We need a hand-held OCT and vibrometry endoscope for the middle ear: the head a doctor holds at the patient's ear to image the eardrum and ossicles and measure how they vibrate. It's a see-through prototype, because clinicians and students should be able to follow the light path inside. We'll build about 10 a year. It's a mid-priced research instrument, so spend where the measurement needs it. The console already exists, with light source, interferometer and +-24 V scanner amplifiers. It reaches you through one FC/APC fibre and one 26-pole cable, which also brings 5 V, USB and audio.

A funnel rests in the ear while the viewing tip moves forward out of it, 22 mm in all, against up to 4 N. Let go in any attitude, it must stay put. Whatever goes past the funnel may be 4 mm thick at most. In an adult canal 25 mm long and 7 mm wide, the tip should get within 7 mm of the drum. Some canals are only 20 mm long or as wide as 8 mm, so the doctor must be able to limit the depth beforehand. I want focus anywhere from 5 to 10 mm ahead of the tip, a 7 mm field, a camera picture, and a visible aiming spot with its own switch. For vibrometry we play tones into the ear and measure the pressure there, from 0.5 to 8 kHz.

Keep it under 1 kg and within 380 x 125 x 85 mm, without grip or cables. It must take our articulating arm and our pistol grip, both on 1/4-20 screws to ISO 1222. Everything that touches the ear has to come off by hand, without opening the case, and be immersed between patients with nothing electrical on it. Opening the optics must cut the light. We'll realign often, so make that possible with an ordinary hex key.

**Design reasoning**

## What the ear canal fixes

The funnel's cone grows from 5.5 mm at its tip to 10 mm over 11.6 mm. It therefore seats 3.9 mm deep in a 7 mm canal and 6.4 mm deep in an 8 mm one. The probe starts 7 mm inside the funnel, so 22 mm of travel puts it 15 mm beyond. In a 25 mm canal that leaves 25 - 3.9 - 15 = 6.1 mm to the drum, or 3.6 mm in the wide one.

In a canal 20 mm long and 8 mm wide, full travel would pass the drum by 1.4 mm. The depth limit is therefore a safety part.

For loads I take the whole instrument's 7.5 N (0.76 kg) as hanging on the advance, although only part of it slides, plus 4 N at the tip: 11.5 N.

## What moves, and what drives it

| Question | Option | At the limits | Result |
|---|---|---|---|
| What advances? | Probe alone | Its rear face leaves the relay's image by 22 mm; at 5.7 degrees the beam walks 2.2 mm on a 1.8 mm rod | Lost |
| | Whole optical case, in a shell that holds the funnel | Light path never changes | Chosen |
| Drive | Screw of 0.5 mm pitch | 44 turns for 22 mm | Lost |
| | Motor | Adds mass, lines and a powered fault toward the drum | Lost |
| | Rack and thumbwheel | 22 / 4.8 rad = 263 degrees | Chosen |
| Floor at the grip | Acrylic | Arm loads enter brittle sheet and cemented joints | Lost |
| | Aluminium plate | About 20 times as stiff | Chosen |

## An advance that stays where it is left

A 12-tooth, module 0.8 pinion (pitch radius 4.8 mm) meshes with an acetal rack beside the case. A 40 N wave washer presses two dry acetal washers. With friction of 0.2 and mean radii of 3.55 and 4.6 mm, the drag is 40 x 0.2 x 8.15 = 65 N mm, or 13.6 N at the rack, against 11.5 N. Driving nose-up takes (65 + 11.5 x 4.8) / 16 = 7.5 N at the wheel's rim, plus a little for friction at the probe and the runners.

Two dovetailed nylon runners slide under aluminium gibs, with 136 mm engaged at both ends of travel. Two ball plungers take up the 0.1 mm of play. A thumb screw locks one runner. Its steel bracket is screwed under the gib, so the clamping force stays out of the acrylic.

A set screw in a slot of the deck gives both end stops. On the far wall a steel stop, clamped against a millimetre scale, takes 0 to 15 mm off the travel. At 15 mm the probe ends level with the funnel's tip.

## Keeping the beam on a 1.8 mm rod

The 1.8 mm beam meets two scan mirrors, then a 60 mm and a 40 mm achromat, which narrow it to 1.2 mm. The mirrors stand 10 mm apart, and the point midway is imaged on the rod. At 3.8 degrees the walk is 5 x tan 3.8 x 40/60 = 0.22 mm. At mid focus the beam's edge then reaches 0.82 mm of the rod's 0.9 mm radius.

That margin rules out a fixed fold mirror. An error of 0.1 mm over a 15 mm seat turns the beam by 0.76 degrees, which is 0.28 mm at the rod, 21 mm away. So the fold mirror, lamp, lamp mirror and aiming mirror sit on three-screw kinematic mounts, 0.95 degrees a turn. Openings in the case walls admit the key where a screw ends near a wall.

**Scanners.** Mirror and rotor have about 0.9 x 10^-9 kg m2. Flying back over 3.8 degrees in 1 ms takes 0.24 mN m; the motor is rated at 3.4 mN m, and the console allows 0.9 mN m for long. A slit aluminium block clamps and cools both.

**Focus.** An M4 x 0.5 spindle moves the scan lens by 4 mm either way in 16 turns. The fine thread locks itself.

## A probe and funnel that pull out

The 3 mm steel tube holds the rod lens, lighting fibres and a 0.7 mm capillary to the microphone. A disposable sheath could still stay under 4 mm, but it would narrow the sound's way round the probe in the funnel's 4 mm mouth. A bare, sealed probe keeps 0.5 mm all round.

The probe's ferrule plugs into a reamed seat on two O-rings. A flat passes a cross pin, so it enters one way only, and a ball plunger holds it with an estimated 5 N. The funnel plugs into a collar, also on two O-rings. Speaker, microphone and lamp stay behind. Soft wax guards protect both sound ducts.

## Ten a year: sheet, print and bar

| Pieces | Material | Process | What it asks of the shape |
|---|---|---|---|
| Walls, deck, lids, tray | Acrylic | Laser-cut; two oblique walls sawn and milled | 3 mm sheet, tabs for cementing |
| Grip plate, gibs | Aluminium 6061-T6 | Laser, mill | Flat sheet |
| Funnel, collar, wheel, mounts, holders | Resin | Printed | Critical bores reamed |
| Runners, clips | PA12 | Powder-printed | The runners' pegs built in |
| Rack; pinion | Acetal; stainless 303 | Teeth cut; turned and hobbed | Open tooth ends |
| Bushes; spindle; focus nut; knob | Brass; stainless 303; bronze; acetal | Turned | Round |
| Scanner block | Aluminium 6061-T6 | Milled | Clamps slit last |
| Probe and sound tubes | Stainless 304 | Cut from hypodermic tube | Straight |

Aluminium and acrylic part by about 47 x 10^-6 x 106 mm x 20 K = 0.1 mm along the grip plate. It is therefore bonded with 0.5 mm of elastic adhesive, and hammer-headed tabs hold the walls in.

Scanners, camera, aiming laser, lamp, collimator, optics, switches and connectors are bought.

## Lines that don't cross the slide

Fibre, camera, lamp and scanner lines all stay inside the case, and the console's lines end at its rear wall. Only the speaker's pair crosses the advance, in a loop to a two-pin plug. A lid switch feeds the console's interlock and the aiming laser. The white lamp is still fed ahead of it and stays on with the lid off, so its feed must move behind the switch. Lamp and laser will then draw 60 + 20 = 80 mA through it, and it is rated at 1 A. A service jumper bridges it for alignment.

## Building and servicing

1. Cement the tray and walls, bond in the grip plate, and fit gibs, depth stop and collar.
2. Build mounts, scanners and focus slide as units, then screw them to the deck from below.
3. Wire, align with the lid off, and close the case.
4. Slide the case in from the rear; fit stop screw, pinion and wheel.
5. Close the shell, then push in probe and funnel. Tighten the collar once the probe has centred it.

For realignment the case slides out again, once the rear shell lid is off and stop screw, lock and speaker plug are undone.

## Check against the brief

| Target | Verdict |
|---|---|
| 380 x 125 x 85 mm | Met: 344 x 112 x 74 mm, withdrawn, over knob, wheel and ring |
| Under 1 kg | 760 g estimated; to be weighed |
| See-through light path | Shell and case walls are clear acrylic; how well viewers can follow the path past the holders is to be tried |
| OCT image, vibration | Not shown; image and smallest readable vibration to be tested with the console |
| 22 mm against 4 N; stays put | Travel met; 13.6 N holding, to be tested as friction varies |
| At most 4 mm; within 7 mm of the drum | Met: 3 mm; 6.1 mm |
| Depth limit | Range met: 0 to 15 mm; return to the 15 mm mark by itself missed; the clamp's grip against the wheel to be tested |
| Focus 5 to 10 mm, field 7 mm | Estimated 4 to 12 mm and 8 mm; clipping at 5 and 10 mm to be worked out; to be tested |
| Camera picture, switched aiming spot | Provided; picture to be tested |
| Sound 0.5 to 8 kHz | To be tested |
| Arm and grip | Fit met: two 1/4-20 sockets with pin holes; strength of the glued sockets to be tested |
| Console lines | Met: FC/APC and 26 poles |
| Off by hand, immersed | Removal met; sealing to be tested |
| Light cut on opening | Missed when the probe is pulled, which leaves the light on, and for the white lamp when the lid comes off; the lid switch then cuts the aiming laser and, through the console, the OCT light, to be tested |
| Hex-key alignment | Met, with the case slid out of the shell |
| Mid-priced | Not costed |

Weak spots, of which I accept all but the first two and the beam's margin on the rod:

- The depth stop protects only if it is set. It must go back to the 15 mm mark by itself whenever the tip is drawn back into the funnel, and then hold the next depth the doctor chooses. How the returning case resets it, and a latch that holds against the wheel, have to be worked out and tested.
- Pulling the probe doesn't cut the light; the user must do that at the console. A small switch in the probe's holder, pressed by the ferrule and wired in series with the lid switch, must take this over, with the service jumper across both, since the case is aligned before the probe goes in; room for it has to be found.
- The capillary resonates, so each probe needs its own calibration.
- The probe can't be autoclaved.
- At mid focus the beam has only 0.08 mm to spare on the rod. Moving the scan lens shifts the relay's image along the beam, so near the ends of the focus travel the rim of the field may be clipped. Where the beam's edge falls with a 7 mm field at 5 and 10 mm has to be worked out; if it leaves the rod, the collimator's beam must be narrower.
- At the finger notch's inner corner the two oblique walls meet only along their outer edge. I fill the wedge inside, 1.6 mm wide, with a gap-filling acrylic cement.

I won't release the model below until the depth stop, the switch at the probe and the lamp's feed are put right and the beam's margin is settled. It still has the depth stop that is set only by hand and the lamp fed ahead of the lid switch, and it lacks the switch at the probe.

design.py (build123d, millimetres) builds the pieces and their assembly, and ends with product, the parts list, where each made piece names the folder of its shop programs. Its other words: bodies: what moves as one, the first standing still; joins: how the copies of a body hold; joints: a tree, each at 0 in the pose drawn; holds_by: the pair that keeps a setting, or hand, or load; stops: copies that meet at the end of a range; couples: gears, screws, belts and cables; followers: pushed along until they touch; springs: their two ends; cables: drawn only; order: each copy with the way it comes from, and how far; show: about six seconds of the product at work; yearly: how many are made in a year; spec: the ratings, loads, sizes and flows of such a product; aside: pushed off its place meanwhile; drives: what moves each axis; tools: tool points with their payload. Part 1 of 4:

FILE: design.py
"""Hand-held OCT and vibrometry endoscope for the middle ear: a clear shell with the speculum, in which the optical case slides."""

import math

from build123d import *


# ---- sheet and fits
T = 3  # cast acrylic sheet
TAB, TAB_PLAY = 12, 0.15  # tabs that locate the panels for cementing
PRINT_PLAY, GLUE_PLAY, REAM_PLAY = 0.25, 0.2, 0.04  # on the diameter in printed, in laser-cut and in reamed seats
LEAD_IN = 0.3
PEG_D, PEG_L, PEG_HOLE = 2.9, 2.5, 3.2  # pilots under the printed holders
PILOT, PILOT_L, TAPPING_CLEAR = 1.75, 7.2, 2.4  # for 2.2 mm thread-forming screws
M2_CLEAR, M2_LOOSE, M2_SINK, M2_5_CLEAR = 2.2, 2.6, 4.5, 2.7
HEAD_FLANGE, LARGE_WASHER = (6, 0.5), (8, 2.7, 0.8)  # washer heads: outside, thickness; M2.5 washer: outside, bore, thickness
HEAD_SEAT, HEAD_DEPTH = 4.2, 1  # the lid screws' heads lie flush in flat seats
INSERT_D, INSERT_L = 3, 4  # glued M2 brass inserts
KEY_HOLE, SLANT_KEY_HOLE, KEY_NOTCH = 6, 4, 5  # ways for the adjusters' key through the case's walls

# ---- shell
SHELL_L, SHELL_W, SHELL_H = 134, 92, 70
SHELL_OUT, SHELL_IN, SHELL_TOP = SHELL_W / 2, SHELL_W / 2 - T, SHELL_H - T
TONGUE_L, TONGUE_H, FLOOR_L, LEDGE_H = 186, 22, 234, 8.5
GRIP_PLATE_X = 128  # from here on the floor is an aluminium plate, which carries the instrument on its grip
BOND = 0.5  # elastic adhesive of this thickness lies between grip plate and walls, and takes up their 0.1 mm of mismatch in 20 K
HOOK_W, HOOK_T, REBATE_W, REBATE_H, REBATE_DEPTH, REBATE_R = 17, 1.4, 19, 3.5, 1.5, 1.5  # its tabs have hammer heads, which lie flush in rebates and hold the walls in
TRAY_TABS, GRIP_TABS, FRONT_TABS, CORNER_TAB_Z = (34, 84), (140, 214), (-22, 22), 38
STEP_W, STEP_T, STEP_TENON, STEP_SCREW_Y = 8, 4, 4, 36
BLOCK, BLOCK_T, BLOCK_TENON = 9, 5, 5  # corner blocks for the lid screws
HOLD_XS, HOLD_D, HOLD_Y, HOLD_TENON, HOLD_GAP = (41, 106), 11, 39.5, (8, 2.5), 0.6
STRIP_X, STRIP_L, STRIP_H, STRIP_T, STRIP_Z, STRIP_GAP = 11, 81, 3.2, 2, 33, 0.5
STRIP_SCREW_X, M1_6_CLEAR = 24, 1.8  # a nylon screw holds the strip's front end
RING_X, RING_D, RING_H, RING_BORE, RING_SPIGOT = 31, 22, 4, 11, 14  # the two shell lids meet under the ring
GRIP_XS, GRIP_Y, GRIP_PIN_D, GRIP_PIN_AT = (150, 176), 9, 5, 14  # ISO 1222: 1/4-20 sockets for the arm and the pistol grip, each with a pin hole ahead of it
GRIP_BOSS, GRIP_FLANGE, GRIP_FLANGE_T, GRIP_TOP, GRIP_RECESS, GRIP_THREAD = 9, 11, 0.5, (8.5, 2.6), 0.2, 6.35
WINDOW_XS, WINDOW_W, WINDOW_Y = range(141, 222, 16), 10, 19  # lightening slots in the grip plate

# ---- sliding case
CASE_X, CASE_END, CASE_NEAR, CASE_FAR = 65, 300, -38, SHELL_IN - STRIP_T - STRIP_GAP
CASE_Z, CASE_H = 6, 62
DECK, CEILING = CASE_Z + T, CASE_H - T
BAY_Y, BAY_SKIRT_Z = -50, 3.5
NOTCH_X, NOTCH_DEPTH, NOTCH_ANGLE, SLANT_ANGLE = 201, 20, 45, 60
APEX = (NOTCH_X + NOTCH_DEPTH / math.tan(math.radians(NOTCH_ANGLE)), CASE_NEAR + NOTCH_DEPTH)
BAY_X = APEX[0] + (APEX[1] - BAY_Y - T) / math.tan(math.radians(SLANT_ANGLE))
NOTCH_L = NOTCH_DEPTH / math.sin(math.radians(NOTCH_ANGLE))
SLANT_LAP = T / math.sin(math.radians(NOTCH_ANGLE + SLANT_ANGLE))
SLANT_L = (APEX[1] - BAY_Y - T) / math.sin(math.radians(SLANT_ANGLE)) + SLANT_LAP
NEAR_TABS, FAR_TABS, END_TAB_Y, BAY_TAB_X = (130, 180), (105, 190, 275), -8, 268
MITRED_TAB_AT, MITRED_TAB_R = 14, 2.5  # the notch wall and the slant wall each have a milled tab
# the case's lid is screwed only where it is in the open, and slides out to the rear; in front the shell's tabs keep it down
CASE_BLOCKS = [(NOTCH_X, CASE_FAR - T - BLOCK / 2), (CASE_END - T - BLOCK / 2, CASE_FAR - T - BLOCK / 2), (CASE_END - T - BLOCK / 2, BAY_Y + T + BLOCK / 2)]
SHELL_BLOCKS = [(x, side * (SHELL_IN - BLOCK / 2)) for x in (T + BLOCK / 2, RING_X - BLOCK / 2) for side in (-1, 1)]
STEP_SCREWS = [(SHELL_L - STEP_W / 2, side * STEP_SCREW_Y) for side in (-1, 1)]

# ---- probe advance
TRAVEL = 22  # the tip stands 15 mm beyond the speculum at most; in a canal of 25 x 7 mm, where the speculum seats 4 mm deep, that is 6 mm short of the drum
RUNNER_X, RUNNER_L, RUNNER_W, RUNNER_H, RUNNER_Y = 148, 166, 11, CASE_Z - T, SHELL_IN - 0.5
RUNNER_PEG_X, RUNNER_PEG_IN = 68, 9
# the runners' inner edges are dovetailed under two gibs; two plungers press the near one home, and the far gib is set to a feeler gauge
DOVETAIL, GIB_PLAY = 60, 0.1
RUNNER_TOE = RUNNER_H / math.tan(math.radians(DOVETAIL))
GIB_X, GIB_L, GIB_W, GIB_FOOT, GIB_T, GIB_SCREW_PITCH = 134, 136, 6.5, 5.2, 2.5, 30  # the gibs also splice the tray to the grip plate
GIB_Y, GIB_SEAT, GIB_SEAT_DEPTH = RUNNER_Y - RUNNER_W - RUNNER_TOE - GIB_FOOT, 4.6, 1.4
PLUNGER_XS, PLUNGER_D, PLUNGER_HOLE, PLUNGER_L, PLUNGER_COLLAR, PLUNGER_BALL = (100, 178), 4, 3.98, 5, 4.6, 3
FLANGE_SEAT, FLANGE_T = 6.8, 1  # the plungers bear on seats in the wall's inner face
DRAG_X, DRAG_Z, DRAG_D, DRAG_L = GIB_X + GIB_SCREW_PITCH, 4.5, 2.5, 5
# the drag screw's nut is a steel bracket that is screwed under the near gib and stands free in a notch of the wall, so that the lock loads no acrylic
DRAG_BAR, DRAG_FOOT_L = 8, 19
STOP_X, STOP_SLOT, STOP_L, STOP_SUNK = 202, 7.4, 7.9, 0.6  # a set screw in a third socket stands in a slot of the deck
# the depth stop on the far wall takes up to 15 mm off the travel, for short or wide canals; it is read on a scale and meets a lug of the deck
DEPTH_X, DEPTH_Z, DEPTH_RANGE, DEPTH_L, DEPTH_H, DEPTH_T = 153, 13, 15, 14, 13, 2
DEPTH_SCREW_AT, DEPTH_PIN_AT, DEPTH_D, DEPTH_PRESS, DEPTH_WASHER = 10, 4, 3, 0.02, (9, 3.2, 0.8)
LUG_L, LUG_W = 8, 2
TICK_Z, TICK_L, TICK_W, TICK_DEPTH = 20.5, 2, 0.15, 0.3
WHEEL_X, WHEEL_Z, WHEEL_D, WHEEL_T, WHEEL_Y = 111, 18.5, 32, 10, -52.5
MODULE, PINION_TEETH, PINION_SHIFT, PINION_W, BACKLASH = 0.8, 12, 0.3, 4.4, 0.07
PITCH_R = MODULE * PINION_TEETH / 2
SHAFT_D, SHAFT_FLAT, WHEEL_BORE_L, SHAFT_TAP_L = 5.95, 2.3, 7, 5.8  # two flats
SHAFT_L, SHAFT_FLAT_L = -WHEEL_Y - SHELL_IN + WHEEL_BORE_L, WHEEL_BORE_L + 0.2
SHOULDER_D, SHOULDER_L, THRUST_WASHER = 8, 0.3, (12, 6.2, 0.5)  # the wheel's drag comes from two dry acetal washers
WASHER_GAP = 0.6  # working height of the wave washers
BUSH_BORE, BUSH_D, BUSH_FLANGE, BUSH_FLANGE_T = 6, 14, 18, 1.5
BUSH_HOLE, BUSH_THROW = BUSH_D + 0.15, 0.4  # the bush is eccentric, and is turned in its hole to set the mesh before it is glued
BUSH_START, BUSH_END = SHOULDER_L + THRUST_WASHER[2], -WHEEL_Y - SHELL_IN - WASHER_GAP - THRUST_WASHER[2]
RACK_X, RACK_L, RACK_W, RACK_H = 106, 80, 4.5, 6.5
RACK_LINE, RACK_TOOTHED_L = WHEEL_Z - PITCH_R - PINION_SHIFT * MODULE - CASE_Z, 33  # its toothed end stands higher, behind the wheel
RACK_GAPS = range(-2, 11)  # counted from under the pinion; they run out in front, so that the case slides out of mesh
RACK_SCREW_XS, RACK_SCREW_Y, RACK_TAP_L = (138, 157), CASE_NEAR - RACK_W / 2, 4.5
RACK_SEAT, RACK_SEAT_DEPTH = 3.3, 2  # the screws' heads lie well under the runner's sliding face

# ---- light path
AXIS_Z, UPPER_Z = 30, 40  # the scanned beam, and the beam into the scanners
PROBE_Y, SCAN_Y, LAMP_Y, INPUT_Y, LASER_Y = 17, 2, -16.5, -8, -23
FOLD_X, POST_X, LAMP_X, SCANNER_X = 87, 106, 126, 254
FRONT_LENS_X, SCAN_LENS_X = 117.5, 213
FRONT_GLASS, SCAN_GLASS = (20, 92, 4.6), (32.5, 106, 3.6)  # radii of crown and flint, thickness
LENS_D, LENS_SEAT, LENS_CLEAR, LENS_HOLDER_W, LENS_HOLDER_T = 12.5, 12.6, 11.6, 15.2, 4.5
TUBE_D, TUBE_L, TUBE_LIP, TUBE_RING_X, TUBE_RING_D, TUBE_RING_L = 15, 24, 1.5, 224, 20, 12
PLATE_T, DICHROIC_W, DICHROIC_SEAT_T, CAMERA_WAY, FOOT_H = 1, 17, 3.5, 6, 8
POST_Y, POST_D, POST_L, POST_ARM_T = -7, 4, 4.5, 3  # the lamp is focused on the end of the lighting fibres, away from the image's path
ELBOW_D, ELBOW_R, ELBOW_AT = 2, 5, 1  # they are potted in a steel elbow, which begins inside the post and leads them up, clear of the scanned beam
# a trap, black inside, closes the dichroic's fourth port: it takes the aiming light that passes, and keeps the room out of the camera
TRAP_D, TRAP_MOUTH, TRAP_CONE, TRAP_L, TRAP_GAP, TRAP_FOOT_W, TRAP_PEG = 15, 9.5, 8, 19, 0.1, 8, (-1.5, 7)

# ---- speculum and probe
SPECULUM_D, SPECULUM_RIM, SPECULUM_WAIST, SPECULUM_CONE, SPECULUM_TIP, SPECULUM_L = 17.5, 2, (11.5, 9), 10, 5.5, 21
# speculum and probe pull out to the front by hand, with the lids shut, and are immersed after each patient; nothing electric goes with them
SPIGOT_D, SPIGOT_L, SPIGOT_TAPER, NAIL_GRIP = 9.1, 11, 2, 0.5  # a fingernail gets under the base's chamfer
O_RING_BORE, O_RING_CORD, O_RING_GROOVE, O_RING_ZS = 7, 1.5, 2, (-2.2, -7)  # the collar squeezes the spigot's two O-rings by 22%
SEAL_CORD, SEAL_GROOVE = 1, 1.4  # the O-rings on the probe
WIPER_Z, WIPER_SEAT, WIPER_LIP = -6.9, 4.5, (3.5, 0.6)  # one in the spigot, squeezed by 25%, wipes the probe and shuts the sound chamber at the back
COLLAR_BORE, COLLAR_HUB, COLLAR_L = 9.35, 12, 9  # the probe's ferrule passes through
COLLAR_PILOT, COLLAR_FLANGE, COLLAR_T, COLLAR_EAR, COLLAR_EAR_W, COLLAR_EAR_T = 13, 19, 2.5, 12, 5.5, INSERT_L + 1
COLLAR_FLOAT = 1  # the collar's screws are tightened when the probe is in its sleeve and has centred it
SLEEVE_D, SLEEVE_BORE, SLEEVE_MOUTH, SLEEVE_START, SLEEVE_END = 5.2, 3.8, 4.7, SEAL_GROOVE / 2 - WIPER_Z, 27
# the speaker sits on the collar, and reaches the ear by a groove between the O-rings, through a wax guard and the speculum, round the probe
SOUND_Z, SOUND_GROOVE, SOUND_BORE, TIP_BORE, DUCT_D = -4.6, (7.8, 1), 4.2, 4, 1.2
SPEAKER, SPEAKER_AT, SPEAKER_Z, SPEAKER_BOSS, SPEAKER_PORT = (2.7, 5, 2.6), 7, -7, 5.5, (1.6, 3.2)
VENT_D, VENT_Z = 0.6, -T - COLLAR_T / 2  # a fine vent behind the wax guard keeps the ear at room pressure as the probe goes in and out
GUARD_D, GUARD_L, GUARD_SEAT, GUARD_WAY = 1.8, 1, 1.55, 0.8  # soft hearing-aid wax guards, renewed at each cleaning
PROBE_D, PROBE_WALL, PROBE_L, PROBE_X, TUBE_AT = 3, 0.15, 95, 81, 10
ROD_D, WINDOW_T, POTTING_PLAY, TAIL_D = 1.8, 0.5, 0.04, 1.5  # rod lens, its window, and the lighting fibres potted round it
# the microphone sits on the probe's holder, and listens at the tip through a capillary beside the rod
CAPILLARY_D, CAPILLARY_WALL, CAPILLARY_OFF, MIC_D, MIC_H, MIC_AT, MIC_PORT = 0.7, 0.1, 0.97, 4, 1.5, 9.4, 1
ROD_OFF = 0.35  # the rod lies on the beam's axis, and the tube so much higher
# the fibres end in a slot of the ferrule, polished flush, 0.1 mm under the end of the lamp's tail
LIGHT_AT, LIGHT_SLOT, COUPLER_NOSE, COUPLER_GAP = 4, (2, 5.5), (2.4, 1), 0.1
FERRULE_D, FERRULE_HEAD, FERRULE_HEAD_L, FERRULE_L = 5.97, 7.5, 4, PROBE_X - CASE_X
FERRULE_SEAT, FERRULE_BORE, FERRULE_RAMP = 6, PROBE_D - 2 * PROBE_WALL, (0.6, 1.2)
PROBE_SEAL_BORE, PROBE_SEAL_ROOT, PROBE_SEAL_ZS, FERRULE_GUARD_AT = 4, 4.35, (7.2, 11.6), 1.85  # two O-rings, squeezed by 17%, flank the microphone's port
KEY_FLAT, KEY_FLAT_L, KEY_AT, KEY_PLAY = 2.3, 4.5, 3, 0.1  # the ferrule's flat passes over a cross pin, so that it enters one way only
# a ball plunger bears on the rear flank of a dimple, draws the ferrule's head home and holds it with 5 N, against 1.6 N of drag in the wiper
DETENT_D, DETENT_L, DETENT_BALL, DETENT_AT, DETENT_SUNK, DIMPLE_D, DIMPLE_DEPTH, DIMPLE_LEAD = 4, 9, 2.5, 4.4, 0.3, 2, 0.6, 0.2
HOLDER_NEAR, HOLDER_FAR, HOLDER_BACK, HOLDER_FOOT_BACK, HOLDER_TOP = 5, 10, 1, -16, 8
HOLDER_FRONT = FERRULE_L - T - 0.3  # it stands clear of the case's front wall, so that only its dowels place it
PIN_D, PIN_L, PIN_HOLE = 2, 8, 2.02  # two dowels in reamed holes aim the probe holder

# ---- kinematic mounts: X across, Y up, Z out of the optic's face
MOUNT, MOUNT_R, MOUNT_T, MOUNT_GAP, MOUNT_HALF = 24, 4, 5, 2, 7.5
MOUNT_BACK = -2 * MOUNT_T - MOUNT_GAP
PIVOT, PAN, TIP, LIMIT = (MOUNT_HALF, -MOUNT_HALF), (-MOUNT_HALF, -MOUNT_HALF), (MOUNT_HALF, MOUNT_HALF), (-MOUNT_HALF, MOUNT_HALF)
MIRROR_D, MIRROR_T, MIRROR_BACK, OPTIC_SCREW_Z = 12.7, 3.2, 11, -2.4
BALL_R, BALL_Z, ADJUSTER_D, ADJUSTER_PITCH, MOUNT_TILT = 1, -3.6, 2.5, 0.25, 3
SEAT_D, SEAT_T, SEAT_Z = 3, 1.5, -1.6  # hardened cone, groove and flat, in wells deeper than the plate can lift
LIMIT_GAP, LIMIT_HOLE, LIMIT_SEAT, LIMIT_SEAT_DEPTH = 1.8, 3.2, 5.4, 2  # the fourth corner moves between a screw's head and its bush, with room for full pan and tip together
COLLAR_D, COLLAR_H, COLLAR_SEAT = 6.5, 2, 4
SPRING_D, SPRING_WIRE, SPRING_COILS, SPRING_OFF, DOWEL_D, DOWEL_L = 2.5, 0.4, 16, 9, 1.5, 6
SPRING_L, SPRING_STRETCH = SPRING_WIRE - MOUNT_BACK, 1.8  # the hooks bear on the dowels' far sides: 12 mm inside the hooks, 10.2 when free, 2.7 N
SPRINGS = [((0, -SPRING_OFF), (0, 90, 0)), ((SPRING_OFF, 0), (90, 0, 0))]  # place, and the lie of its dowels
TALL_FOOT = (-3, MOUNT / 2)  # the rear mount's foot leaves room for the focus spindle

# ---- camera
CAMERA_X, CAMERA_W, CAMERA_Y, CAMERA_T, CAMERA_SCREWS = 127, 16, (-8, 12), 1.2, [(-5.3, 8.6), (5.3, 8.6)]
CAMERA_GAP, CAMERA_POST = 2.3, 11
COUPLER_D, COUPLER_L, COUPLER_PUPIL = 14, 21, 10  # its pupil takes the whole field that leaves the rod

# ---- scanners, sizes of the 9.5 mm moving-magnet type
GALVO_D, GALVO_L, GALVO_BACK_D, GALVO_BACK_L, GALVO_SHAFT, GALVO_REACH, GALVO_SWING = 9.5, 15.3, 12.7, 11.9, 2.4, 6, 10
GALVO_PLUG, GALVO_SLOT = (13.5, 12.7, 7.8), 0.6
# the block's origin lies under the two mirrors
SCAN_BLOCK_Z, SCAN_BLOCK_X, SCAN_BLOCK_Y, SCAN_BLOCK_R = 22, (-12, GALVO_REACH + 15), (-8, GALVO_REACH + 15), 4.5
SCAN_LOW, SCAN_HIGH, SCAN_TOWER_Y, SLIT = 16, 29, 10, 1
BEAM_Z, MIRROR_OFF = UPPER_Z - SCAN_BLOCK_Z, 0.7  # the bores stand off the beam, so that the mirrors' faces lie on its corners
X_BORE_Z, Y_BORE_Z = BEAM_Z + MIRROR_OFF, AXIS_Z - SCAN_BLOCK_Z - MIRROR_OFF
X_CLAMP, Y_CLAMP = (13.5, 25.8), (-8.5, 13.5)
SCAN_BOLTS, SCAN_TAP_L, BRACKET_BOLT_XS, BRACKET_BOLT_Z, BRACKET_TAP_L = [(13.5, 2), (13.5, 16)], 9.2, (10, 17), 4.5, 6
LASER_D, LASER_L, LASER_X = 6, 16, 264
COMBINER, COMBINER_BACK, COMBINER_WAY = 8, 2.5, 3.5  # the combiner is glued flat against a wall, which has a way for the aiming beam

# ---- focus slide
FOCUS, FOCUS_PITCH = 4, 0.5  # travel to either side
SLIDE_X, SLIDE_Y, SLIDE_L, SLIDE_W, SLIDE_WALL, SLIDE_PLATE = 183, -9, 28, 32, 5, 2
GUIDE_D, GUIDE_L, GUIDE_Y, GUIDE_Z = 3, 45, 11, 6.5
SLIDE_H, SLIDE_WALL_H, ARM_W, ARM_Z = 11, 10, 6, (3, 10)
CROSS_ARM_Z = (T + 1.5, ARM_Z[1])  # the arm's end passes over the bay's floor
SLIDE_ROOM = SLIDE_L / 2 + FOCUS + 0.8  # the nut meets its stops before the carriage meets the base
SLIDE_SCREWS = [(side * (SLIDE_ROOM + SLIDE_WALL / 2), -6.5) for side in (-1, 1)]
COLLIMATOR_D, COLLIMATOR_X, COLLIMATOR_L = 11, 190, 17
# three screws tilt the collimator's cell against a wave washer on the base's tower, and so centre the beam on the scanners
CELL_D, CELL_L, CELL_FLANGE, CELL_FLANGE_T, CELL_GAP, CELL_WASHER = 15, 10, 18, 3, 0.6, (15.6, 12.8, 0.9)
CELL_EAR_AT, CELL_EAR_D, CELL_EAR_START, TOWER_BORE = 10, 6.4, 15, 12.4
CELL_EARS = [place.position for place in PolarLocations(CELL_EAR_AT, 3, CELL_EAR_START).locations]
KNOB_Y, KNOB_Z, KNOB_D, KNOB_L, KNOB_X = -39, 19.7, 14, 22, 301
KNOB_R, KNOB_SKIRT, KNOB_BORE, KNOB_BORE_L, KNOB_SCREW_AT, KNOB_SCREW_D = 2, 12, 4.05, 13, 8, 2.5
BARREL_D, BARREL_L, BARREL_FLANGE, BARREL_FLANGE_T, BARREL_THREAD, BARREL_NOSE = 6.5, 13, 15, 3, 7, 6
BARREL_BORE, BARREL_PITCH, BARREL_RELIEF = 4.05, 0.75, (5.8, 1.5)
BARREL_X = CASE_END - T - BARREL_FLANGE_T - BARREL_L
KNOB_RECESS = CASE_END - T + BARREL_NOSE + WASHER_GAP - KNOB_X
SPINDLE_D, SPINDLE_X, SPINDLE_L, SPINDLE_THREAD_L, CLIP_GROOVE = 4, 253, 59, 26, (3.2, 0.65)
SPINDLE_FLAT, SPINDLE_FLAT_L, CLIP_T = 1.6, 5.5, 0.6
NUT_D, NUT_L, NUT_FLANGE, NUT_RING_L, NUT_RELIEF = 9, 14, (10.5, 1.5), 6, (4.2, 2.5)
CAP_D, CAP_L, CAP_TAPER = 8, 7, 2
NUT_X = BARREL_X - CLIP_T - FOCUS - NUT_L  # the nut runs from the cap to the E-clip
CAP_X = NUT_X - FOCUS - CAP_L

# ---- electrics
ROCKER_AT, ROCKER_HOLE, ROCKER_TABS = (-34.5, 44), 20, (0, -5.5)
ROCKER_PANEL, ROCKER_RECESS = 2, 23  # the switch snaps into 2.5 mm at most, so the wall is thinned from inside
SOCKET_AT, SOCKET_THREAD = (22, 44), 16  # console socket, M16 x 1
BULKHEAD_AT, FC_THREAD, FC_NOSE, PIGTAIL_L = (28, 19), 8, 4, 18  # FC/APC coupling, M8 x 0.75, with a pigtail
LINK_AT, LINK_W, LINK_H, LINK_IN, LINK_OUT, LINK_PITCH = (32, 17), 4.1, 4.7, 6, 5, 1.25  # Molex PicoBlade, for the speaker's leads
LID_SWITCH_X, LID_SWITCH_DROP, LID_SWITCH_PITCH, LID_SWITCH_T = 124, 6, 6.5, 5.8  # it opens while the lid's front edge is still inside the shell
BOARD_AT, BOARD_L, BOARD_W, BOARD_T, BOARD_LIFT = (150, 12), 84, 21, 1.6, 5
BOARD_HOLES = [(4, 4.8), (BOARD_L - 4, 4.8), (BOARD_L - 4, 15.5)]
CLIPS, SHELL_CLIP = [(118, 12), (158, 46.5), (148, 34)], (18, 14)  # cable clips on the far walls
HEADER_Y, HEADER_PITCH, HEADER_H, HEADER_HOLE = 15.5, 2, 8, 0.75  # JST PH
# spare pins key the plugs of lid switch and laser, so that neither can change places with a neighbour
HEADERS = {"lamp": (12, 2), "audio": (21, 4), "lid": (32, 3), "rocker": (41, 2), "laser": (48, 5), "console": (61, 7)}  # first pin, pins

UP, DOWN, CORNER = (Align.CENTER, Align.CENTER, Align.MIN), (Align.CENTER, Align.CENTER, Align.MAX), (Align.MIN, Align.MIN, Align.MIN)
RISE, UPPER_RISE, TUBE_Z = AXIS_Z - DECK, UPPER_Z - DECK, AXIS_Z + ROD_OFF


# ================================================================ features
def bar(xs, ys, zs, mode=Mode.ADD):
    """A box between two values on each axis."""
    with Locations((min(xs), min(ys), min(zs))):
        Box(*(abs(b - a) for a, b in (xs, ys, zs)), align=CORNER, mode=mode)


def rod(at, way, d, length, mode=Mode.ADD):
    """A cylinder from a point along a direction."""
    with Locations(Plane(origin=at, z_dir=way)):
        Cylinder(d / 2, length, align=UP, mode=mode)


def bore(at, way, d, length, lead_in=0.0):
    """A hole from a point along a direction, with a chamfered mouth."""
    rod(at, way, d, length, Mode.SUBTRACT)
    if lead_in:
        with Locations(Plane(origin=at, z_dir=way)):
            Cone(d / 2 + lead_in, d / 2, lead_in, align=UP, mode=Mode.SUBTRACT)


def peg(at, way):
    rod(at, way, PEG_D, PEG_L - LEAD_IN)
    with Locations(Plane(origin=at, z_dir=way).offset(PEG_L - LEAD_IN)):
        Cone(PEG_D / 2, PEG_D / 2 - LEAD_IN, LEAD_IN, align=UP)


def foot_fixings(rise, fixings):
    """Screw pilots and pegs under a holder whose axis stands at rise above the deck."""
    screws, pegs = fixings
    for x, z in pegs:
        peg((x, -rise, z), (0, -1, 0))
    for x, z in screws:
        bore((x, -rise, z), (0, 1, 0), PILOT, PILOT_L)


def insert_seat(at, way, depth):
    """The seat of a clamp screw's insert, and the screw's way on to the bore."""
    bore(at, way, INSERT_D + PRINT_PLAY, INSERT_L)
    bore(at, way, TAPPING_CLEAR, depth)


def guard_seat(at, way):
    """The seat of a wax guard, from its floor outward, and the sound's way on to the bore."""
    bore(at, way, GUARD_SEAT, 3 * GUARD_L)
    with Locations(Plane(origin=at, z_dir=way)):
        Cone(0, GUARD_SEAT / 2, 0.3 * GUARD_SEAT, align=DOWN, mode=Mode.SUBTRACT)
        Cylinder(GUARD_WAY / 2, 1.5 * GUARD_L, align=DOWN, mode=Mode.SUBTRACT)


def turned(points):
    """The half section of a round piece, as (radius, height)."""
    with BuildSketch(Plane.XZ) as section:
        Polygon(*points, align=None)
    return section.sketch


def ring_grooves(root_d, wide, zs):
    """Grooves round the Z axis, down to that diameter."""
    with BuildSketch(Plane.XZ) as grooves:
        with Locations(*[(root_d / 2, z) for z in zs]):
            Rectangle(root_d, wide, align=(Align.MIN, Align.CENTER))
    revolve(grooves.sketch, mode=Mode.SUBTRACT)


def tabs(places, wide, high, mode=Mode.ADD):
    with Locations(*places):
        Rectangle(wide, high, mode=mode)


def holes(places, d):
    with Locations(*places):
        Circle(d / 2, mode=Mode.SUBTRACT)


def sheet_at(x, y):
    """A sketch plane on which the point x, y is the piece's origin."""
    return Plane(origin=(-x, -y, 0))


def facing(x, y, z, angle):
    """The place of an upright optic whose face looks at that angle from +x."""
    c, s = math.cos(math.radians(angle)), math.sin(math.radians(angle))
    return Location(Plane(origin=(x, y, z), x_dir=(-s, c, 0), z_dir=(c, s, 0)))


def toward(at, way, x_dir=None):
    return Location(Plane(origin=at, x_dir=x_dir, z_dir=way))


def spot(place, *point):
    return tuple(round(v, 3) for v in (place * Pos(*point)).position)


def key_way(mount, adjuster, wall):
    """Where an adjuster's axis passes the middle plane of a wall, measured on that wall."""
    point = wall.to_local_coords(wall.intersect(Axis(spot(mount, *adjuster, 0), Plane(mount).z_dir)))
    return round(point.X, 1), round(point.Y, 1)


# ================================================================ places of the optics
MOUNTS = {"fold mirror": facing(FOLD_X, SCAN_Y, AXIS_Z, 45), "lamp mirror": facing(POST_X, LAMP_Y, AXIS_Z, 45),
          "lamp": facing(LAMP_X, LAMP_Y, AXIS_Z, 180), "aiming mirror": facing(SCANNER_X, LASER_Y, UPPER_Z, 45)}
FOLD, LAMP_FOLD, LAMP, AIMING = MOUNTS.values()
DICHROIC, COMBINER_FACE = facing(FOLD_X, PROBE_Y, AXIS_Z, 225), facing(SCANNER_X, INPUT_Y, UPPER_Z, 135)
FRONT_LENS, CAMERA, PROBE = facing(FRONT_LENS_X, SCAN_Y, AXIS_Z, 180), facing(CAMERA_X, PROBE_Y, AXIS_Z, 180), facing(PROBE_X, PROBE_Y, AXIS_Z, 180)
SCAN_LENS, POST = facing(SCAN_LENS_X, SCAN_Y, AXIS_Z, 0), facing(POST_X, POST_Y, AXIS_Z, 270)
PROBE_AXIS, TRAP = PROBE * Pos(0, ROD_OFF, 0), facing(FOLD_X, PROBE_Y, AXIS_Z, 90)
SCAN_BLOCK, SLIDE = Pos(SCANNER_X, SCAN_Y, SCAN_BLOCK_Z), Pos(SLIDE_X, SLIDE_Y, DECK)
SCANNERS = [SCAN_BLOCK * toward((GALVO_REACH, 0, X_BORE_Z), (-1, 0, 0), (0, 1, 0)), SCAN_BLOCK * toward((0, GALVO_REACH, Y_BORE_Z), (0, -1, 0), (1, 0, 0))]
ROTORS = [place * Rot(0, 0, 45) for place in SCANNERS]  # parked: the mirrors stand at 45 degrees to the beam
BOARD = Pos(*BOARD_AT, DECK + BOARD_LIFT)

# screws and pegs under each holder, as (X, Z); the screws' heads pass between the gibs and the sockets
FRAME_FIX, TALL_FIX = ([(-3.5, -3), (4.5, -8.5)], [(-9, -8.5), (9, -3)]), ([(0, -8.5), (9, -8.5)], [(4.5, -3)])
LENS_FIX, CAMERA_FIX = ([(4, 0.5)], [(-4, 0.5)]), ([(-4, -9)], [(4, -9)])
PROBE_FIX, PROBE_PINS = ([(-2, 9), (-2, -12)], []), [(-7, 9), (-7, -12)]
FEET = [(FOLD, FRAME_FIX), (LAMP_FOLD, FRAME_FIX), (LAMP, FRAME_FIX), (AIMING, TALL_FIX), (FRONT_LENS, LENS_FIX), (CAMERA, CAMERA_FIX), (PROBE, PROBE_FIX)]
FOOT_SCREWS = [spot(place, x, 0, z)[:2] for place, (screws, _) in FEET for x, z in screws] + [spot(SLIDE, x, y, 0)[:2] for x, y in SLIDE_SCREWS]
FOOT_PEGS = [spot(place, x, 0, z)[:2] for place, (_, pegs) in FEET for x, z in pegs]
DECK_PINS = [spot(PROBE, x, 0, z)[:2] for x, z in PROBE_PINS]
GIBS = [Location((GIB_X, -GIB_Y, T), (0, 0, 180)), Pos(GIB_X, GIB_Y - GIB_PLAY, T)]
GIB_HOLES = [(k * GIB_SCREW_PITCH, GIB_FOOT / 2) for k in range(-2, 3)]
GIB_SCREWS = [spot(place, x, y, 0)[:2] for place in GIBS for x, y in GIB_HOLES]
RUNNERS = [Location((RUNNER_X, side * RUNNER_Y, T), (0, 0, turn)) for side, turn in ((-1, 0), (1, 180))]
RUNNER_PEGS = [spot(place, side * RUNNER_PEG_X, RUNNER_PEG_IN, 0)[:2] for place in RUNNERS for side in (-1, 1)]
SLIDE_PEG, RISER_PEG = (0, 0), (-5, 13.5)
BOARD_BOLTS = [spot(BOARD, x, y, 0)[:2] for x, y in BOARD_HOLES]
DECK_BOLTS = [spot(SCAN_BLOCK, x, y, 0)[:2] for x, y in SCAN_BOLTS]
NOTCH, SLANT = Location((NOTCH_X, CASE_NEAR, DECK), (0, 0, NOTCH_ANGLE)), Location((*APEX, DECK), (0, 0, -SLANT_ANGLE)) * Pos(-SLANT_LAP, 0, 0)
LID_SWITCH_HOLES = [(LID_SWITCH_X + side * LID_SWITCH_PITCH / 2, CEILING - LID_SWITCH_DROP) for side in (-1, 1)]
# five adjusters end close to a wall; the others have room for a key
FRONT_KEYS = [key_way(FOLD, at, Plane(origin=(CASE_X + T / 2, CASE_NEAR + T, DECK), x_dir=(0, 1, 0), z_dir=(1, 0, 0))) for at in (PAN, TIP)]
NEAR_KEY = key_way(LAMP_FOLD, PAN, Plane(origin=(CASE_X, CASE_NEAR + T / 2, DECK), x_dir=(1, 0, 0), z_dir=(0, -1, 0)))
CORNER_KEY, SLANT_KEY = [key_way(AIMING, at, Plane(SLANT * Location((0, T / 2, 0), (90, 0, 0)))) for at in (PAN, TIP)]
BAY_KEY = key_way(AIMING, PAN, Plane(origin=(BAY_X, BAY_Y + T, BAY_SKIRT_Z), x_dir=(1, 0, 0), z_dir=(0, -1, 0)))
DEPTH_TICKS = [(DEPTH_X + k, TICK_L if k % 5 else 2 * TICK_L) for k in range(DEPTH_RANGE + 1)]


# ================================================================ shell
def floor_outline(start, end, half, tab_xs):
    with BuildSketch() as floor:
        Polygon((start, -half), (end, -half), (end, half), (start, half), align=None)
        tabs([(x, 0) for x in tab_xs], TAB, SHELL_W)
    return floor.sketch


def gib_screw_seats(start, end):
    """The gibs' screws lie flush in the floor's underside; their holes are oversize, for setting."""
    with Locations(*[Location((x, y, 0), (180, 0, 0)) for x, y in GIB_SCREWS if start < x < end]):
        CounterBoreHole(M2_LOOSE / 2, GIB_SEAT / 2, GIB_SEAT_DEPTH)


def make_tray():
    with BuildPart() as tray:
        with BuildSketch():
            add(floor_outline(T, GRIP_PLATE_X, SHELL_IN, TRAY_TABS))
            tabs([(T / 2, y) for y in FRONT_TABS], T, TAB)
        extrude(amount=T)
        gib_screw_seats(T, GRIP_PLATE_X)
    return tray.part


def make_grip_plate():
    with BuildPart() as plate:
        with BuildSketch():
            add(floor_outline(GRIP_PLATE_X, FLOOR_L, SHELL_IN - BOND, GRIP_TABS))
            tabs([(x, side * (SHELL_OUT - HOOK_T / 2)) for x in GRIP_TABS for side in (-1, 1)], HOOK_W, HOOK_T)
            tabs([(DRAG_X, -SHELL_IN)], DRAG_BAR + GLUE_PLAY, 2 * (DRAG_FOOT_L + GLUE_PLAY), Mode.SUBTRACT)
            holes([(x, GRIP_Y) for x in (*GRIP_XS, STOP_X)], GRIP_BOSS + GLUE_PLAY)
            holes([(x - GRIP_PIN_AT, GRIP_Y) for x in GRIP_XS], GRIP_PIN_D)
            with Locations(*[(x, -WINDOW_Y / 2) for x in WINDOW_XS[:-1]]):
                SlotOverall(WINDOW_Y, WINDOW_W, rotation=90, mode=Mode.SUBTRACT)
            with Locations((WINDOW_XS[-1], 0)):
                SlotOverall(2 * WINDOW_Y, WINDOW_W, rotation=90, mode=Mode.SUBTRACT)
        extrude(amount=T)
        gib_screw_seats(GRIP_PLATE_X, FLOOR_L)
    return plate.part


def block_notches(xs, top):
    """Notches in a wall's top edge for the corner blocks' tenons."""
    tabs([(x, top) for x in xs], BLOCK_TENON + TAB_PLAY, 2 * BLOCK_T, Mode.SUBTRACT)


def shell_side():
    """The outline of both side walls: full height, then the tongue beside the rack, then the low ledge."""
    with BuildSketch() as side:
        Polygon((0, 0), (FLOOR_L, 0), (FLOOR_L, LEDGE_H), (TONGUE_L, LEDGE_H), (TONGUE_L, TONGUE_H), (SHELL_L, TONGUE_H), (SHELL_L, SHELL_TOP), (0, SHELL_TOP), align=None)
        fillet([v for v in side.vertices() if (v.X, v.Y) == (TONGUE_L, TONGUE_H)], 4)
        fillet([v for v in side.vertices() if (v.X, v.Y) in ((FLOOR_L, LEDGE_H), (TONGUE_L, LEDGE_H), (SHELL_L, TONGUE_H))], 1.5)
        tabs([(x, 0) for x in TRAY_TABS], TAB + TAB_PLAY, 2 * T, Mode.SUBTRACT)
        tabs([(x, 0) for x in GRIP_TABS], TAB + 2 * BOND, 2 * T, Mode.SUBTRACT)
        tabs([(0, CORNER_TAB_Z)], 2 * T, TAB + TAB_PLAY, Mode.SUBTRACT)
        tabs([(x, SHELL_TOP) for x in HOLD_XS], HOLD_TENON[0] + PRINT_PLAY, 2 * HOLD_TENON[1], Mode.SUBTRACT)
        tabs([(SHELL_L, SHELL_TOP)], 2 * STEP_TENON, 2 * STEP_T, Mode.SUBTRACT)
        block_notches([x for x, y in SHELL_BLOCKS if y > 0], SHELL_TOP)
    return side.sketch


def hook_rebates(face_z):
    """Rebates in a side wall's outer face for the grip plate's hammer heads."""
    with BuildSketch(Plane.XY.offset(face_z)) as rebates:
        with Locations(*[(x, 0) for x in GRIP_TABS]):
            RectangleRounded(REBATE_W, 2 * REBATE_H, REBATE_R)
    extrude(rebates.sketch, amount=REBATE_DEPTH, both=True, mode=Mode.SUBTRACT)


def near_wall_outline():
    with BuildSketch() as outline:
        add(shell_side())
        holes([(WHEEL_X + BUSH_THROW, WHEEL_Z)], BUSH_HOLE)
        with Locations((DRAG_X, 0)):
            RectangleRounded(DRAG_BAR + 2 * BOND, 2 * (DRAG_BAR + BOND), 1, mode=Mode.SUBTRACT)
    return outline.sketch


def make_shell_near_wall():
    """Its inner face lies on Z = 0."""
    with BuildPart() as wall:
        extrude(near_wall_outline(), amount=T)
        hook_rebates(T)
        with Locations(*[Location((x, DRAG_Z, 0), (180, 0, 0)) for x in PLUNGER_XS]):
            CounterBoreHole(PLUNGER_HOLE / 2, FLANGE_SEAT / 2, FLANGE_T)
    return wall.part


def far_wall_outline():
    with BuildSketch() as outline:
        add(shell_side())
        with Locations((DEPTH_X + (DEPTH_RANGE - DEPTH_SCREW_AT - DEPTH_PIN_AT) / 2, DEPTH_Z)):
            SlotOverall(DEPTH_RANGE + DEPTH_SCREW_AT - DEPTH_PIN_AT + DEPTH_D, DEPTH_D + GLUE_PLAY, mode=Mode.SUBTRACT)
    return outline.sketch


def make_shell_far_wall():
    """Its outer face lies on Z = 0; the depth stop's millimetres are engraved inside."""
    with BuildPart() as wall:
        extrude(far_wall_outline(), amount=T)
        hook_rebates(0)
        bore((STRIP_SCREW_X, STRIP_Z, 0), (0, 0, 1), 1.6, T)  # M1.6
        for x, length in DEPTH_TICKS:
            bar((x - TICK_W / 2, x + TICK_W / 2), (TICK_Z - length, TICK_Z), (T - TICK_DEPTH, T), Mode.SUBTRACT)
    return wall.part


def make_shell_front_wall():
    with BuildPart() as wall:
        with BuildSketch():
            Rectangle(2 * SHELL_IN, SHELL_TOP, align=(Align.CENTER, Align.MIN))
            tabs([(side * (SHELL_OUT - T / 2), CORNER_TAB_Z) for side in (-1, 1)], T, TAB)
            tabs([(y, 0) for y in FRONT_TABS], TAB + TAB_PLAY, 2 * T, Mode.SUBTRACT)
            holes([(PROBE_Y, TUBE_Z)], COLLAR_PILOT + 2 * COLLAR_FLOAT)
            holes([(PROBE_Y + side * COLLAR_EAR, TUBE_Z) for side in (-1, 1)], 2 + 2 * COLLAR_FLOAT)  # M2
        extrude(amount=T)
    return wall.part


def shell_lid(start, end, screws):
    with BuildPart() as lid:
        with BuildSketch(sheet_at(start, 0)):
            Polygon((start, -SHELL_OUT), (end, -SHELL_OUT), (end, SHELL_OUT), (start, SHELL_OUT), align=None)
            holes([(RING_X, PROBE_Y)], RING_SPIGOT + PRINT_PLAY)
        extrude(amount=T)
        with Locations(*[(x - start, y, T) for x, y in screws]):
            CounterBoreHole(TAPPING_CLEAR / 2, HEAD_SEAT / 2, HEAD_DEPTH)
    return lid.part


def make_front_lid():
    return shell_lid(0, RING_X, SHELL_BLOCKS)


def make_shell_lid():
    return shell_lid(RING_X, SHELL_L, STEP_SCREWS)


def make_step_strip():
    with BuildPart() as strip:
        with BuildSketch():
            Rectangle(STEP_W, 2 * SHELL_IN)
            tabs([((STEP_W - STEP_TENON) / 2, 0)], STEP_TENON, SHELL_W)
            holes([(0, side * STEP_SCREW_Y) for side in (-1, 1)], 2)  # M2
        extrude(amount=STEP_T)
    return strip.part


def make_corner_block():
    """Its tenon points to +Y."""
    with BuildPart() as block:
        with BuildSketch():
            Rectangle(BLOCK, BLOCK)
            tabs([(0, (BLOCK + T) / 2)], BLOCK_TENON, T)
        extrude(amount=BLOCK_T)
        Hole(2 / 2)  # M2
    return block.part


def make_hold_down_tab():
    """Origin on the wall's inner face, at its top; +Y points into the shell."""
    high = SHELL_TOP - CASE_H - HOLD_GAP
    with BuildPart() as tab:
        with Locations((0, SHELL_IN - HOLD_Y)):
            Cylinder(HOLD_D / 2, high, align=DOWN)
        chamfer(tab.edges().group_by(Axis.Z)[0], 1)  # the case's lid runs in under it
        split(bisect_by=Plane.ZX)
        bar((-HOLD_TENON[0] / 2, HOLD_TENON[0] / 2), (-T, 0), (-HOLD_TENON[1], 0))
    return tab.part


def make_guide_strip():
    with BuildPart() as strip:
        with BuildSketch():
            RectangleRounded(STRIP_L, STRIP_H, 1, align=(Align.MIN, Align.CENTER))
            holes([(STRIP_SCREW_X - STRIP_X, 0)], M1_6_CLEAR)
        extrude(amount=STRIP_T)
    return strip.part


def make_gib():
    """Origin under the middle of its square edge; the bevel overhangs toward +Y."""
    rise = (GIB_W - GIB_FOOT) * math.tan(math.radians(DOVETAIL))
    with BuildPart() as gib:
        with BuildSketch(Plane.YZ):
            Polygon((0, 0), (GIB_FOOT, 0), (GIB_W, rise), (GIB_W, GIB_T), (0, GIB_T), align=None)
        extrude(amount=GIB_L / 2, both=True)
        with Locations(*GIB_HOLES):
            Hole(2 / 2)  # M2
    return gib.part


DRAG_SCREW_AT = SHELL_IN - GIB_Y - GIB_FOOT / 2


def make_drag_bracket():
    """Origin under the lug's inner face; the foot runs in under the runner and the gib, toward +Y."""
    half = DRAG_BAR / 2
    with BuildPart() as bracket:
        bar((-half, half), (-T, DRAG_FOOT_L), (0, T))
        bar((-half, half), (-T, 0), (T, DRAG_BAR))
        bore((0, 0, DRAG_Z), (0, -1, 0), DRAG_D, T)  # M2.5
        with Locations(Location((0, DRAG_SCREW_AT, 0), (180, 0, 0))):
            CounterBoreHole(M2_CLEAR / 2, GIB_SEAT / 2, GIB_SEAT_DEPTH)
    return bracket.part


def make_depth_stop():
    """Origin on the wall, on the face that meets the deck's lug."""
    with BuildPart() as stop:
        with BuildSketch():
            RectangleRounded(DEPTH_L, DEPTH_H, 0.5, align=(Align.MAX, Align.CENTER))
            holes([(-DEPTH_SCREW_AT, 0)], DEPTH_D)  # M3
            holes([(-DEPTH_PIN_AT, 0)], DEPTH_D - DEPTH_PRESS)
        extrude(amount=DEPTH_T)
    return stop.part


def make_top_ring():
    with BuildPart() as ring:
        Cylinder(RING_D / 2, RING_H, align=UP)
        fillet(ring.edges().group_by(Axis.Z)[-1], 0.6)
        Cylinder(RING_SPIGOT / 2, T / 2, align=DOWN)
        chamfer(ring.edges().group_by(Axis.Z)[0], LEAD_IN)
        bore((0, 0, RING_H), (0, 0, -1), RING_BORE, RING_H + T, 0.6)
    return ring.part


def make_grip_socket():
    """Takes the 1/4-20 UNC screw of an articulating arm or the pistol grip; a third one takes the stop screw."""
    r, boss, flange, (top_d, top) = GRIP_THREAD / 2, GRIP_BOSS / 2, GRIP_FLANGE / 2, GRIP_TOP
    with BuildPart() as socket:
        revolve(turned([(r, GRIP_RECESS - T), (boss - LEAD_IN, GRIP_RECESS - T), (boss, GRIP_RECESS - T + LEAD_IN), (boss, 0), (flange, 0), (flange, GRIP_FLANGE_T),
                        (top_d / 2, GRIP_FLANGE_T), (top_d / 2, top), (r, top)]))
    return socket.part


SPECULUM_GUARD_AT = SOUND_GROOVE[0] / 2 - GUARD_L


def make_speculum():
    """Origin on the shell's front face, +Z toward the ear. Its spigot plugs into the collar, and carries the wiper and the sleeve."""
    r, (waist_d, waist_z), spigot, (lip_d, lip_l) = SPECULUM_D / 2, SPECULUM_WAIST, SPIGOT_D / 2, WIPER_LIP
    with BuildPart() as speculum:
        with BuildSketch(Plane.XZ):
            with BuildLine():
                Polyline((waist_d / 2, waist_z), (SPECULUM_CONE / 2, waist_z + 0.4), (SPECULUM_TIP / 2, SPECULUM_L), (TIP_BORE / 2, SPECULUM_L), (SOUND_BORE / 2 + 0.4, waist_z),
                         (SOUND_BORE / 2, SOUND_Z + 1), (SOUND_BORE / 2, SOUND_Z - 0.6), (lip_d / 2, WIPER_Z + SEAL_GROOVE / 2 + lip_l), (lip_d / 2, -SPIGOT_L), (O_RING_BORE / 2, -SPIGOT_L),
                         (spigot, SPIGOT_TAPER - SPIGOT_L), (spigot, 0), (r - NAIL_GRIP, 0), (r, NAIL_GRIP), (r, SPECULUM_RIM))
                RadiusArc((r, SPECULUM_RIM), (waist_d / 2, waist_z), 20)
            make_face()
        revolve()
        fillet(speculum.edges().group_by(Axis.Z)[-1].sort_by(SortBy.RADIUS)[-1], 0.5)
        ring_grooves(O_RING_BORE, O_RING_GROOVE, O_RING_ZS)
        ring_grooves(*SOUND_GROOVE, [SOUND_Z])
        bore((0, 0, -SPIGOT_L), (0, 0, 1), SLEEVE_D + PRINT_PLAY, SPIGOT_L - SLEEVE_START)
        bore((0, 0, -SLEEVE_START), (0, 0, 1), WIPER_SEAT, SEAL_GROOVE)
        guard_seat((0, -SPECULUM_GUARD_AT, SOUND_Z), (0, -1, 0))
    return speculum.part

def make_probe_sleeve():
    """Origin as the speculum's. It guards the probe, and its front end keeps the wiper in its seat."""
    r, inner, (lip_d, lip_l), front, back = SLEEVE_D / 2, SLEEVE_BORE / 2, WIPER_LIP, -SLEEVE_START, -SLEEVE_END
    with BuildPart() as sleeve:
        revolve(turned([(lip_d / 2, front), (r - 0.15, front), (r, front - LEAD_IN), (r, back), (SLEEVE_MOUTH / 2, back), (inner, back + 1), (inner, front - 2 * lip_l), (lip_d / 2, front - lip_l)]))
    return sleeve.part


def make_speculum_collar():
    """Origin on the shell's front face, +Z toward the ear. Its plain bore takes the speculum's spigot, and can be swabbed."""
    pilot, flange, hub, back, (wide, _, high) = COLLAR_PILOT / 2, COLLAR_FLANGE / 2, COLLAR_HUB / 2, -T - COLLAR_T, SPEAKER
    with BuildPart() as collar:
        revolve(turned([(0, -0.5), (pilot - LEAD_IN, -0.5), (pilot, -0.5 - LEAD_IN), (pilot, -T), (flange, -T), (flange, back), (hub, back), (hub, -COLLAR_L), (0, -COLLAR_L)]))
        with BuildSketch(Plane.XY.offset(back)):
            SlotCenterToCenter(2 * COLLAR_EAR, COLLAR_EAR_W)
        extrude(amount=COLLAR_T)
        with BuildSketch(Plane.XY.offset(-T)):
            SlotCenterPoint((0, -SPEAKER_AT / 2), (0, -SPEAKER_AT), SPEAKER_BOSS)
        extrude(amount=T - COLLAR_L)
        with BuildSketch(Plane.XY.offset(SPEAKER_Z)):
            tabs([(0, -SPEAKER_AT)], wide + PRINT_PLAY, high + PRINT_PLAY)
        extrude(amount=-COLLAR_L, mode=Mode.SUBTRACT)
        bore((0, 0, -0.5), (0, 0, -1), COLLAR_BORE, COLLAR_L, 0.5)
        bore((0, -SPEAKER_AT, SPEAKER_Z), (0, 0, 1), *SPEAKER_PORT)
        bore((0, 0, SOUND_Z), (0, -1, 0), DUCT_D, SPEAKER_AT)
        bore((0, 0, VENT_Z), (0, 1, 0), VENT_D, COLLAR_FLANGE)
        for side in (-1, 1):
            rod((side * COLLAR_EAR, 0, -T), (0, 0, -1), COLLAR_EAR_W, COLLAR_EAR_T)
            insert_seat((side * COLLAR_EAR, 0, -T - COLLAR_EAR_T), (0, 0, 1), COLLAR_EAR_T)
    return collar.part


# ================================================================ thumbwheel drive
def make_wheel():
    with BuildPart() as wheel:
        Cylinder(WHEEL_D / 2, WHEEL_T, align=UP)
        fillet(wheel.edges().filter_by(GeomType.CIRCLE), 0.8)
        with BuildSketch():
            Circle((SHAFT_D + PRINT_PLAY) / 2)
            Rectangle(WHEEL_D, 2 * SHAFT_FLAT + PRINT_PLAY, mode=Mode.INTERSECT)
        extrude(amount=WHEEL_BORE_L, mode=Mode.SUBTRACT)
        with Locations((0, 0, WHEEL_T)):
            CounterSinkHole(M2_CLEAR / 2, M2_SINK / 2, counter_sink_angle=90)
    return wheel.part


def involute_gear(teeth, shift):
    pitch, pressure = MODULE * teeth / 2, math.radians(20)
    base, tip, root = pitch * math.cos(pressure), pitch + (1 + shift) * MODULE, pitch - (1.25 - shift) * MODULE
    involute = lambda a: math.tan(a) - a
    half = lambda r: ((math.pi / 2 + 2 * shift * math.tan(pressure)) * MODULE - BACKLASH) / (2 * pitch) + involute(pressure) - involute(math.acos(min(base / r, 1)))
    polar = lambda r, a: (r * math.cos(a), r * math.sin(a))
    with BuildSketch() as gear:
        with BuildLine():
            for k in range(teeth):
                middle = 2 * math.pi * k / teeth
                for side in (-1, 1):
                    ThreePointArc(*[polar(r, middle + side * half(r)) for r in (base, pitch + shift * MODULE, tip)])
                ThreePointArc(*[polar(tip, middle + side * half(tip)) for side in (-1, 0, 1)])
                ThreePointArc(polar(base, middle + half(base)), polar(root, middle + math.pi / teeth), polar(base, middle + 2 * math.pi / teeth - half(base)))
        make_face()
    return gear.sketch


def make_pinion():
    """Origin on the gear's outer face, from which a low shoulder stands out for the thrust washer."""
    with BuildPart() as pinion:
        Cylinder(SHAFT_D / 2, SHAFT_L, align=UP)
        chamfer(pinion.edges().group_by(Axis.Z)[-1], LEAD_IN)
        Cylinder(SHOULDER_D / 2, SHOULDER_L, align=UP)
        extrude(involute_gear(PINION_TEETH, PINION_SHIFT), amount=PINION_W, dir=(0, 0, -1))
        for side in (-1, 1):
            bar((-SHAFT_D, SHAFT_D), (side * SHAFT_FLAT, side * SHAFT_D), (SHAFT_L - SHAFT_FLAT_L, SHAFT_L), Mode.SUBTRACT)
        bore((0, 0, SHAFT_L), (0, 0, -1), 2, SHAFT_TAP_L)  # M2
    return pinion.part


def make_wheel_bush():
    """Origin on the wall's inner face, in the middle of the wall's hole."""
    body, flange, top = BUSH_D / 2, BUSH_FLANGE / 2, T + BUSH_FLANGE_T
    with BuildPart() as bush:
        revolve(turned([(0, BUSH_START), (body - LEAD_IN, BUSH_START), (body, BUSH_START + LEAD_IN), (body, T), (flange, T), (flange, top), (body, top), (body, BUSH_END), (0, BUSH_END)]))
        bore((0, -BUSH_THROW, BUSH_START), (0, 0, 1), BUSH_BORE, BUSH_END, LEAD_IN)
    return bush.part


def rack_outline():
    top = RACK_LINE + MODULE
    with BuildSketch() as outline:
        Polygon((0, 0), (RACK_L, 0), (RACK_L, RACK_H), (RACK_TOOTHED_L + top - RACK_H, RACK_H), (RACK_TOOTHED_L, top), (0, top), align=None)
    return outline.sketch


def make_rack():
    """Origin under its front end, in the middle of its width."""
    flank, half = math.tan(math.radians(20)), (math.pi * MODULE / 2 + BACKLASH) / 2
    with BuildPart() as rack:
        with BuildSketch(Plane.XZ):
            add(rack_outline())
            with Locations(*[(WHEEL_X - RACK_X + k * math.pi * MODULE, RACK_LINE) for k in RACK_GAPS]):
                Polygon(*[(side * (half + z * flank), z) for side, z in ((-1, -1.25 * MODULE), (1, -1.25 * MODULE), (1, MODULE), (-1, MODULE))], align=None, mode=Mode.SUBTRACT)
        extrude(amount=RACK_W / 2, both=True)
        for x in RACK_SCREW_XS:
            bore((x - RACK_X, 0, 0), (0, 0, 1), 1.6, RACK_TAP_L)  # M1.6
    return rack.part


def make_runner():
    """Origin under the middle of its outer edge. The near one carries the rack; the plungers and the drag screw bear on its edge."""
    toe = RUNNER_W + RUNNER_TOE
    with BuildPart() as runner:
        Box(RUNNER_L, toe - LEAD_IN, RUNNER_H, align=(Align.CENTER, Align.MIN, Align.MIN))
        chamfer(runner.edges().filter_by(Axis.Z), 1.2)
        with BuildSketch(Plane.YZ):
            Polygon((toe, 0), (toe, RUNNER_H), (RUNNER_W, RUNNER_H), align=None)
        extrude(amount=RUNNER_L, both=True, mode=Mode.SUBTRACT)
        for side in (-1, 1):
            peg((side * RUNNER_PEG_X, RUNNER_PEG_IN, RUNNER_H), (0, 0, 1))
        for x in RACK_SCREW_XS:
            bore((x - RUNNER_X, RUNNER_Y + RACK_SCREW_Y, 0), (0, 0, 1), 1.8, RUNNER_H)
            bore((x - RUNNER_X, RUNNER_Y + RACK_SCREW_Y, 0), (0, 0, 1), RACK_SEAT, RACK_SEAT_DEPTH)
    return runner.part


# ================================================================ sliding case
def make_deck():
    with BuildPart() as deck:
        with BuildSketch(sheet_at(CASE_X, 0)):
            Polygon((CASE_X, CASE_NEAR), (CASE_END, CASE_NEAR), (CASE_END, CASE_FAR), (CASE_X, CASE_FAR), align=None)
            tabs([(x, CASE_NEAR) for x in NEAR_TABS] + [(x, CASE_FAR) for x in FAR_TABS], TAB + TAB_PLAY, 2 * T, Mode.SUBTRACT)
            tabs([(CASE_X, END_TAB_Y), (CASE_END, END_TAB_Y)], 2 * T, TAB + TAB_PLAY, Mode.SUBTRACT)
            holes(FOOT_PEGS + RUNNER_PEGS + [spot(SLIDE, *SLIDE_PEG, 0)[:2], spot(SCAN_BLOCK, *RISER_PEG, 0)[:2]], PEG_HOLE)
            holes(FOOT_SCREWS, TAPPING_CLEAR)
            holes(DECK_BOLTS + BOARD_BOLTS, M2_5_CLEAR)
            holes(DECK_PINS, PIN_HOLE)
            tabs([wall * Pos(MITRED_TAB_AT, T / 2, -DECK) for wall in (NOTCH, SLANT)], TAB + TAB_PLAY, T + TAB_PLAY, Mode.SUBTRACT)
            tabs([(DEPTH_X + TRAVEL + LUG_L / 2, CASE_FAR + LUG_W / 2)], LUG_L, LUG_W)
            with Locations((STOP_X + TRAVEL / 2, GRIP_Y)):
                SlotOverall(TRAVEL + GRIP_THREAD, STOP_SLOT, mode=Mode.SUBTRACT)
        extrude(amount=T)
    return deck.part


def case_wall(start, end, tab_places):
    """A wall that stands on the deck, from its first end, with its tabs."""
    with BuildSketch(sheet_at(start, DECK)) as wall:
        Polygon((start, DECK), (end, DECK), (end, CEILING), (start, CEILING), align=None)
        tabs([(at, DECK - T / 2) for at in tab_places], TAB, T)
    return wall.sketch


def make_case_near_wall():
    with BuildPart() as wall:
        extrude(case_wall(CASE_X, NOTCH_X, NEAR_TABS), amount=T)
        with Locations(NEAR_KEY):
            Hole(KEY_HOLE / 2)
    return wall.part


def make_case_far_wall():
    with BuildPart() as wall:
        with BuildSketch():
            add(case_wall(CASE_X, CASE_END, FAR_TABS))
            block_notches([x - CASE_X for x, y in CASE_BLOCKS if y > 0], CEILING - DECK)
            holes([(x - CASE_X, z - DECK) for x, z in LID_SWITCH_HOLES], M2_LOOSE)  # oversize, so that the lid switch can be set to the lid
        extrude(amount=T)
    return wall.part


def make_case_front_wall():
    with BuildPart() as wall:
        with BuildSketch():
            add(case_wall(CASE_NEAR + T, CASE_FAR - T, [END_TAB_Y]))
            holes([(PROBE_Y - CASE_NEAR - T, TUBE_Z - DECK)], FERRULE_SEAT + 0.7)
            holes(FRONT_KEYS, KEY_HOLE)
            tabs([(LINK_AT[0] - CASE_NEAR - T, LINK_AT[1] - DECK)], LINK_W + GLUE_PLAY, LINK_H + GLUE_PLAY, Mode.SUBTRACT)
        extrude(amount=T)
    return wall.part


ROCKER_ON_WALL = (ROCKER_AT[0] - BAY_Y - T, ROCKER_AT[1] - DECK)
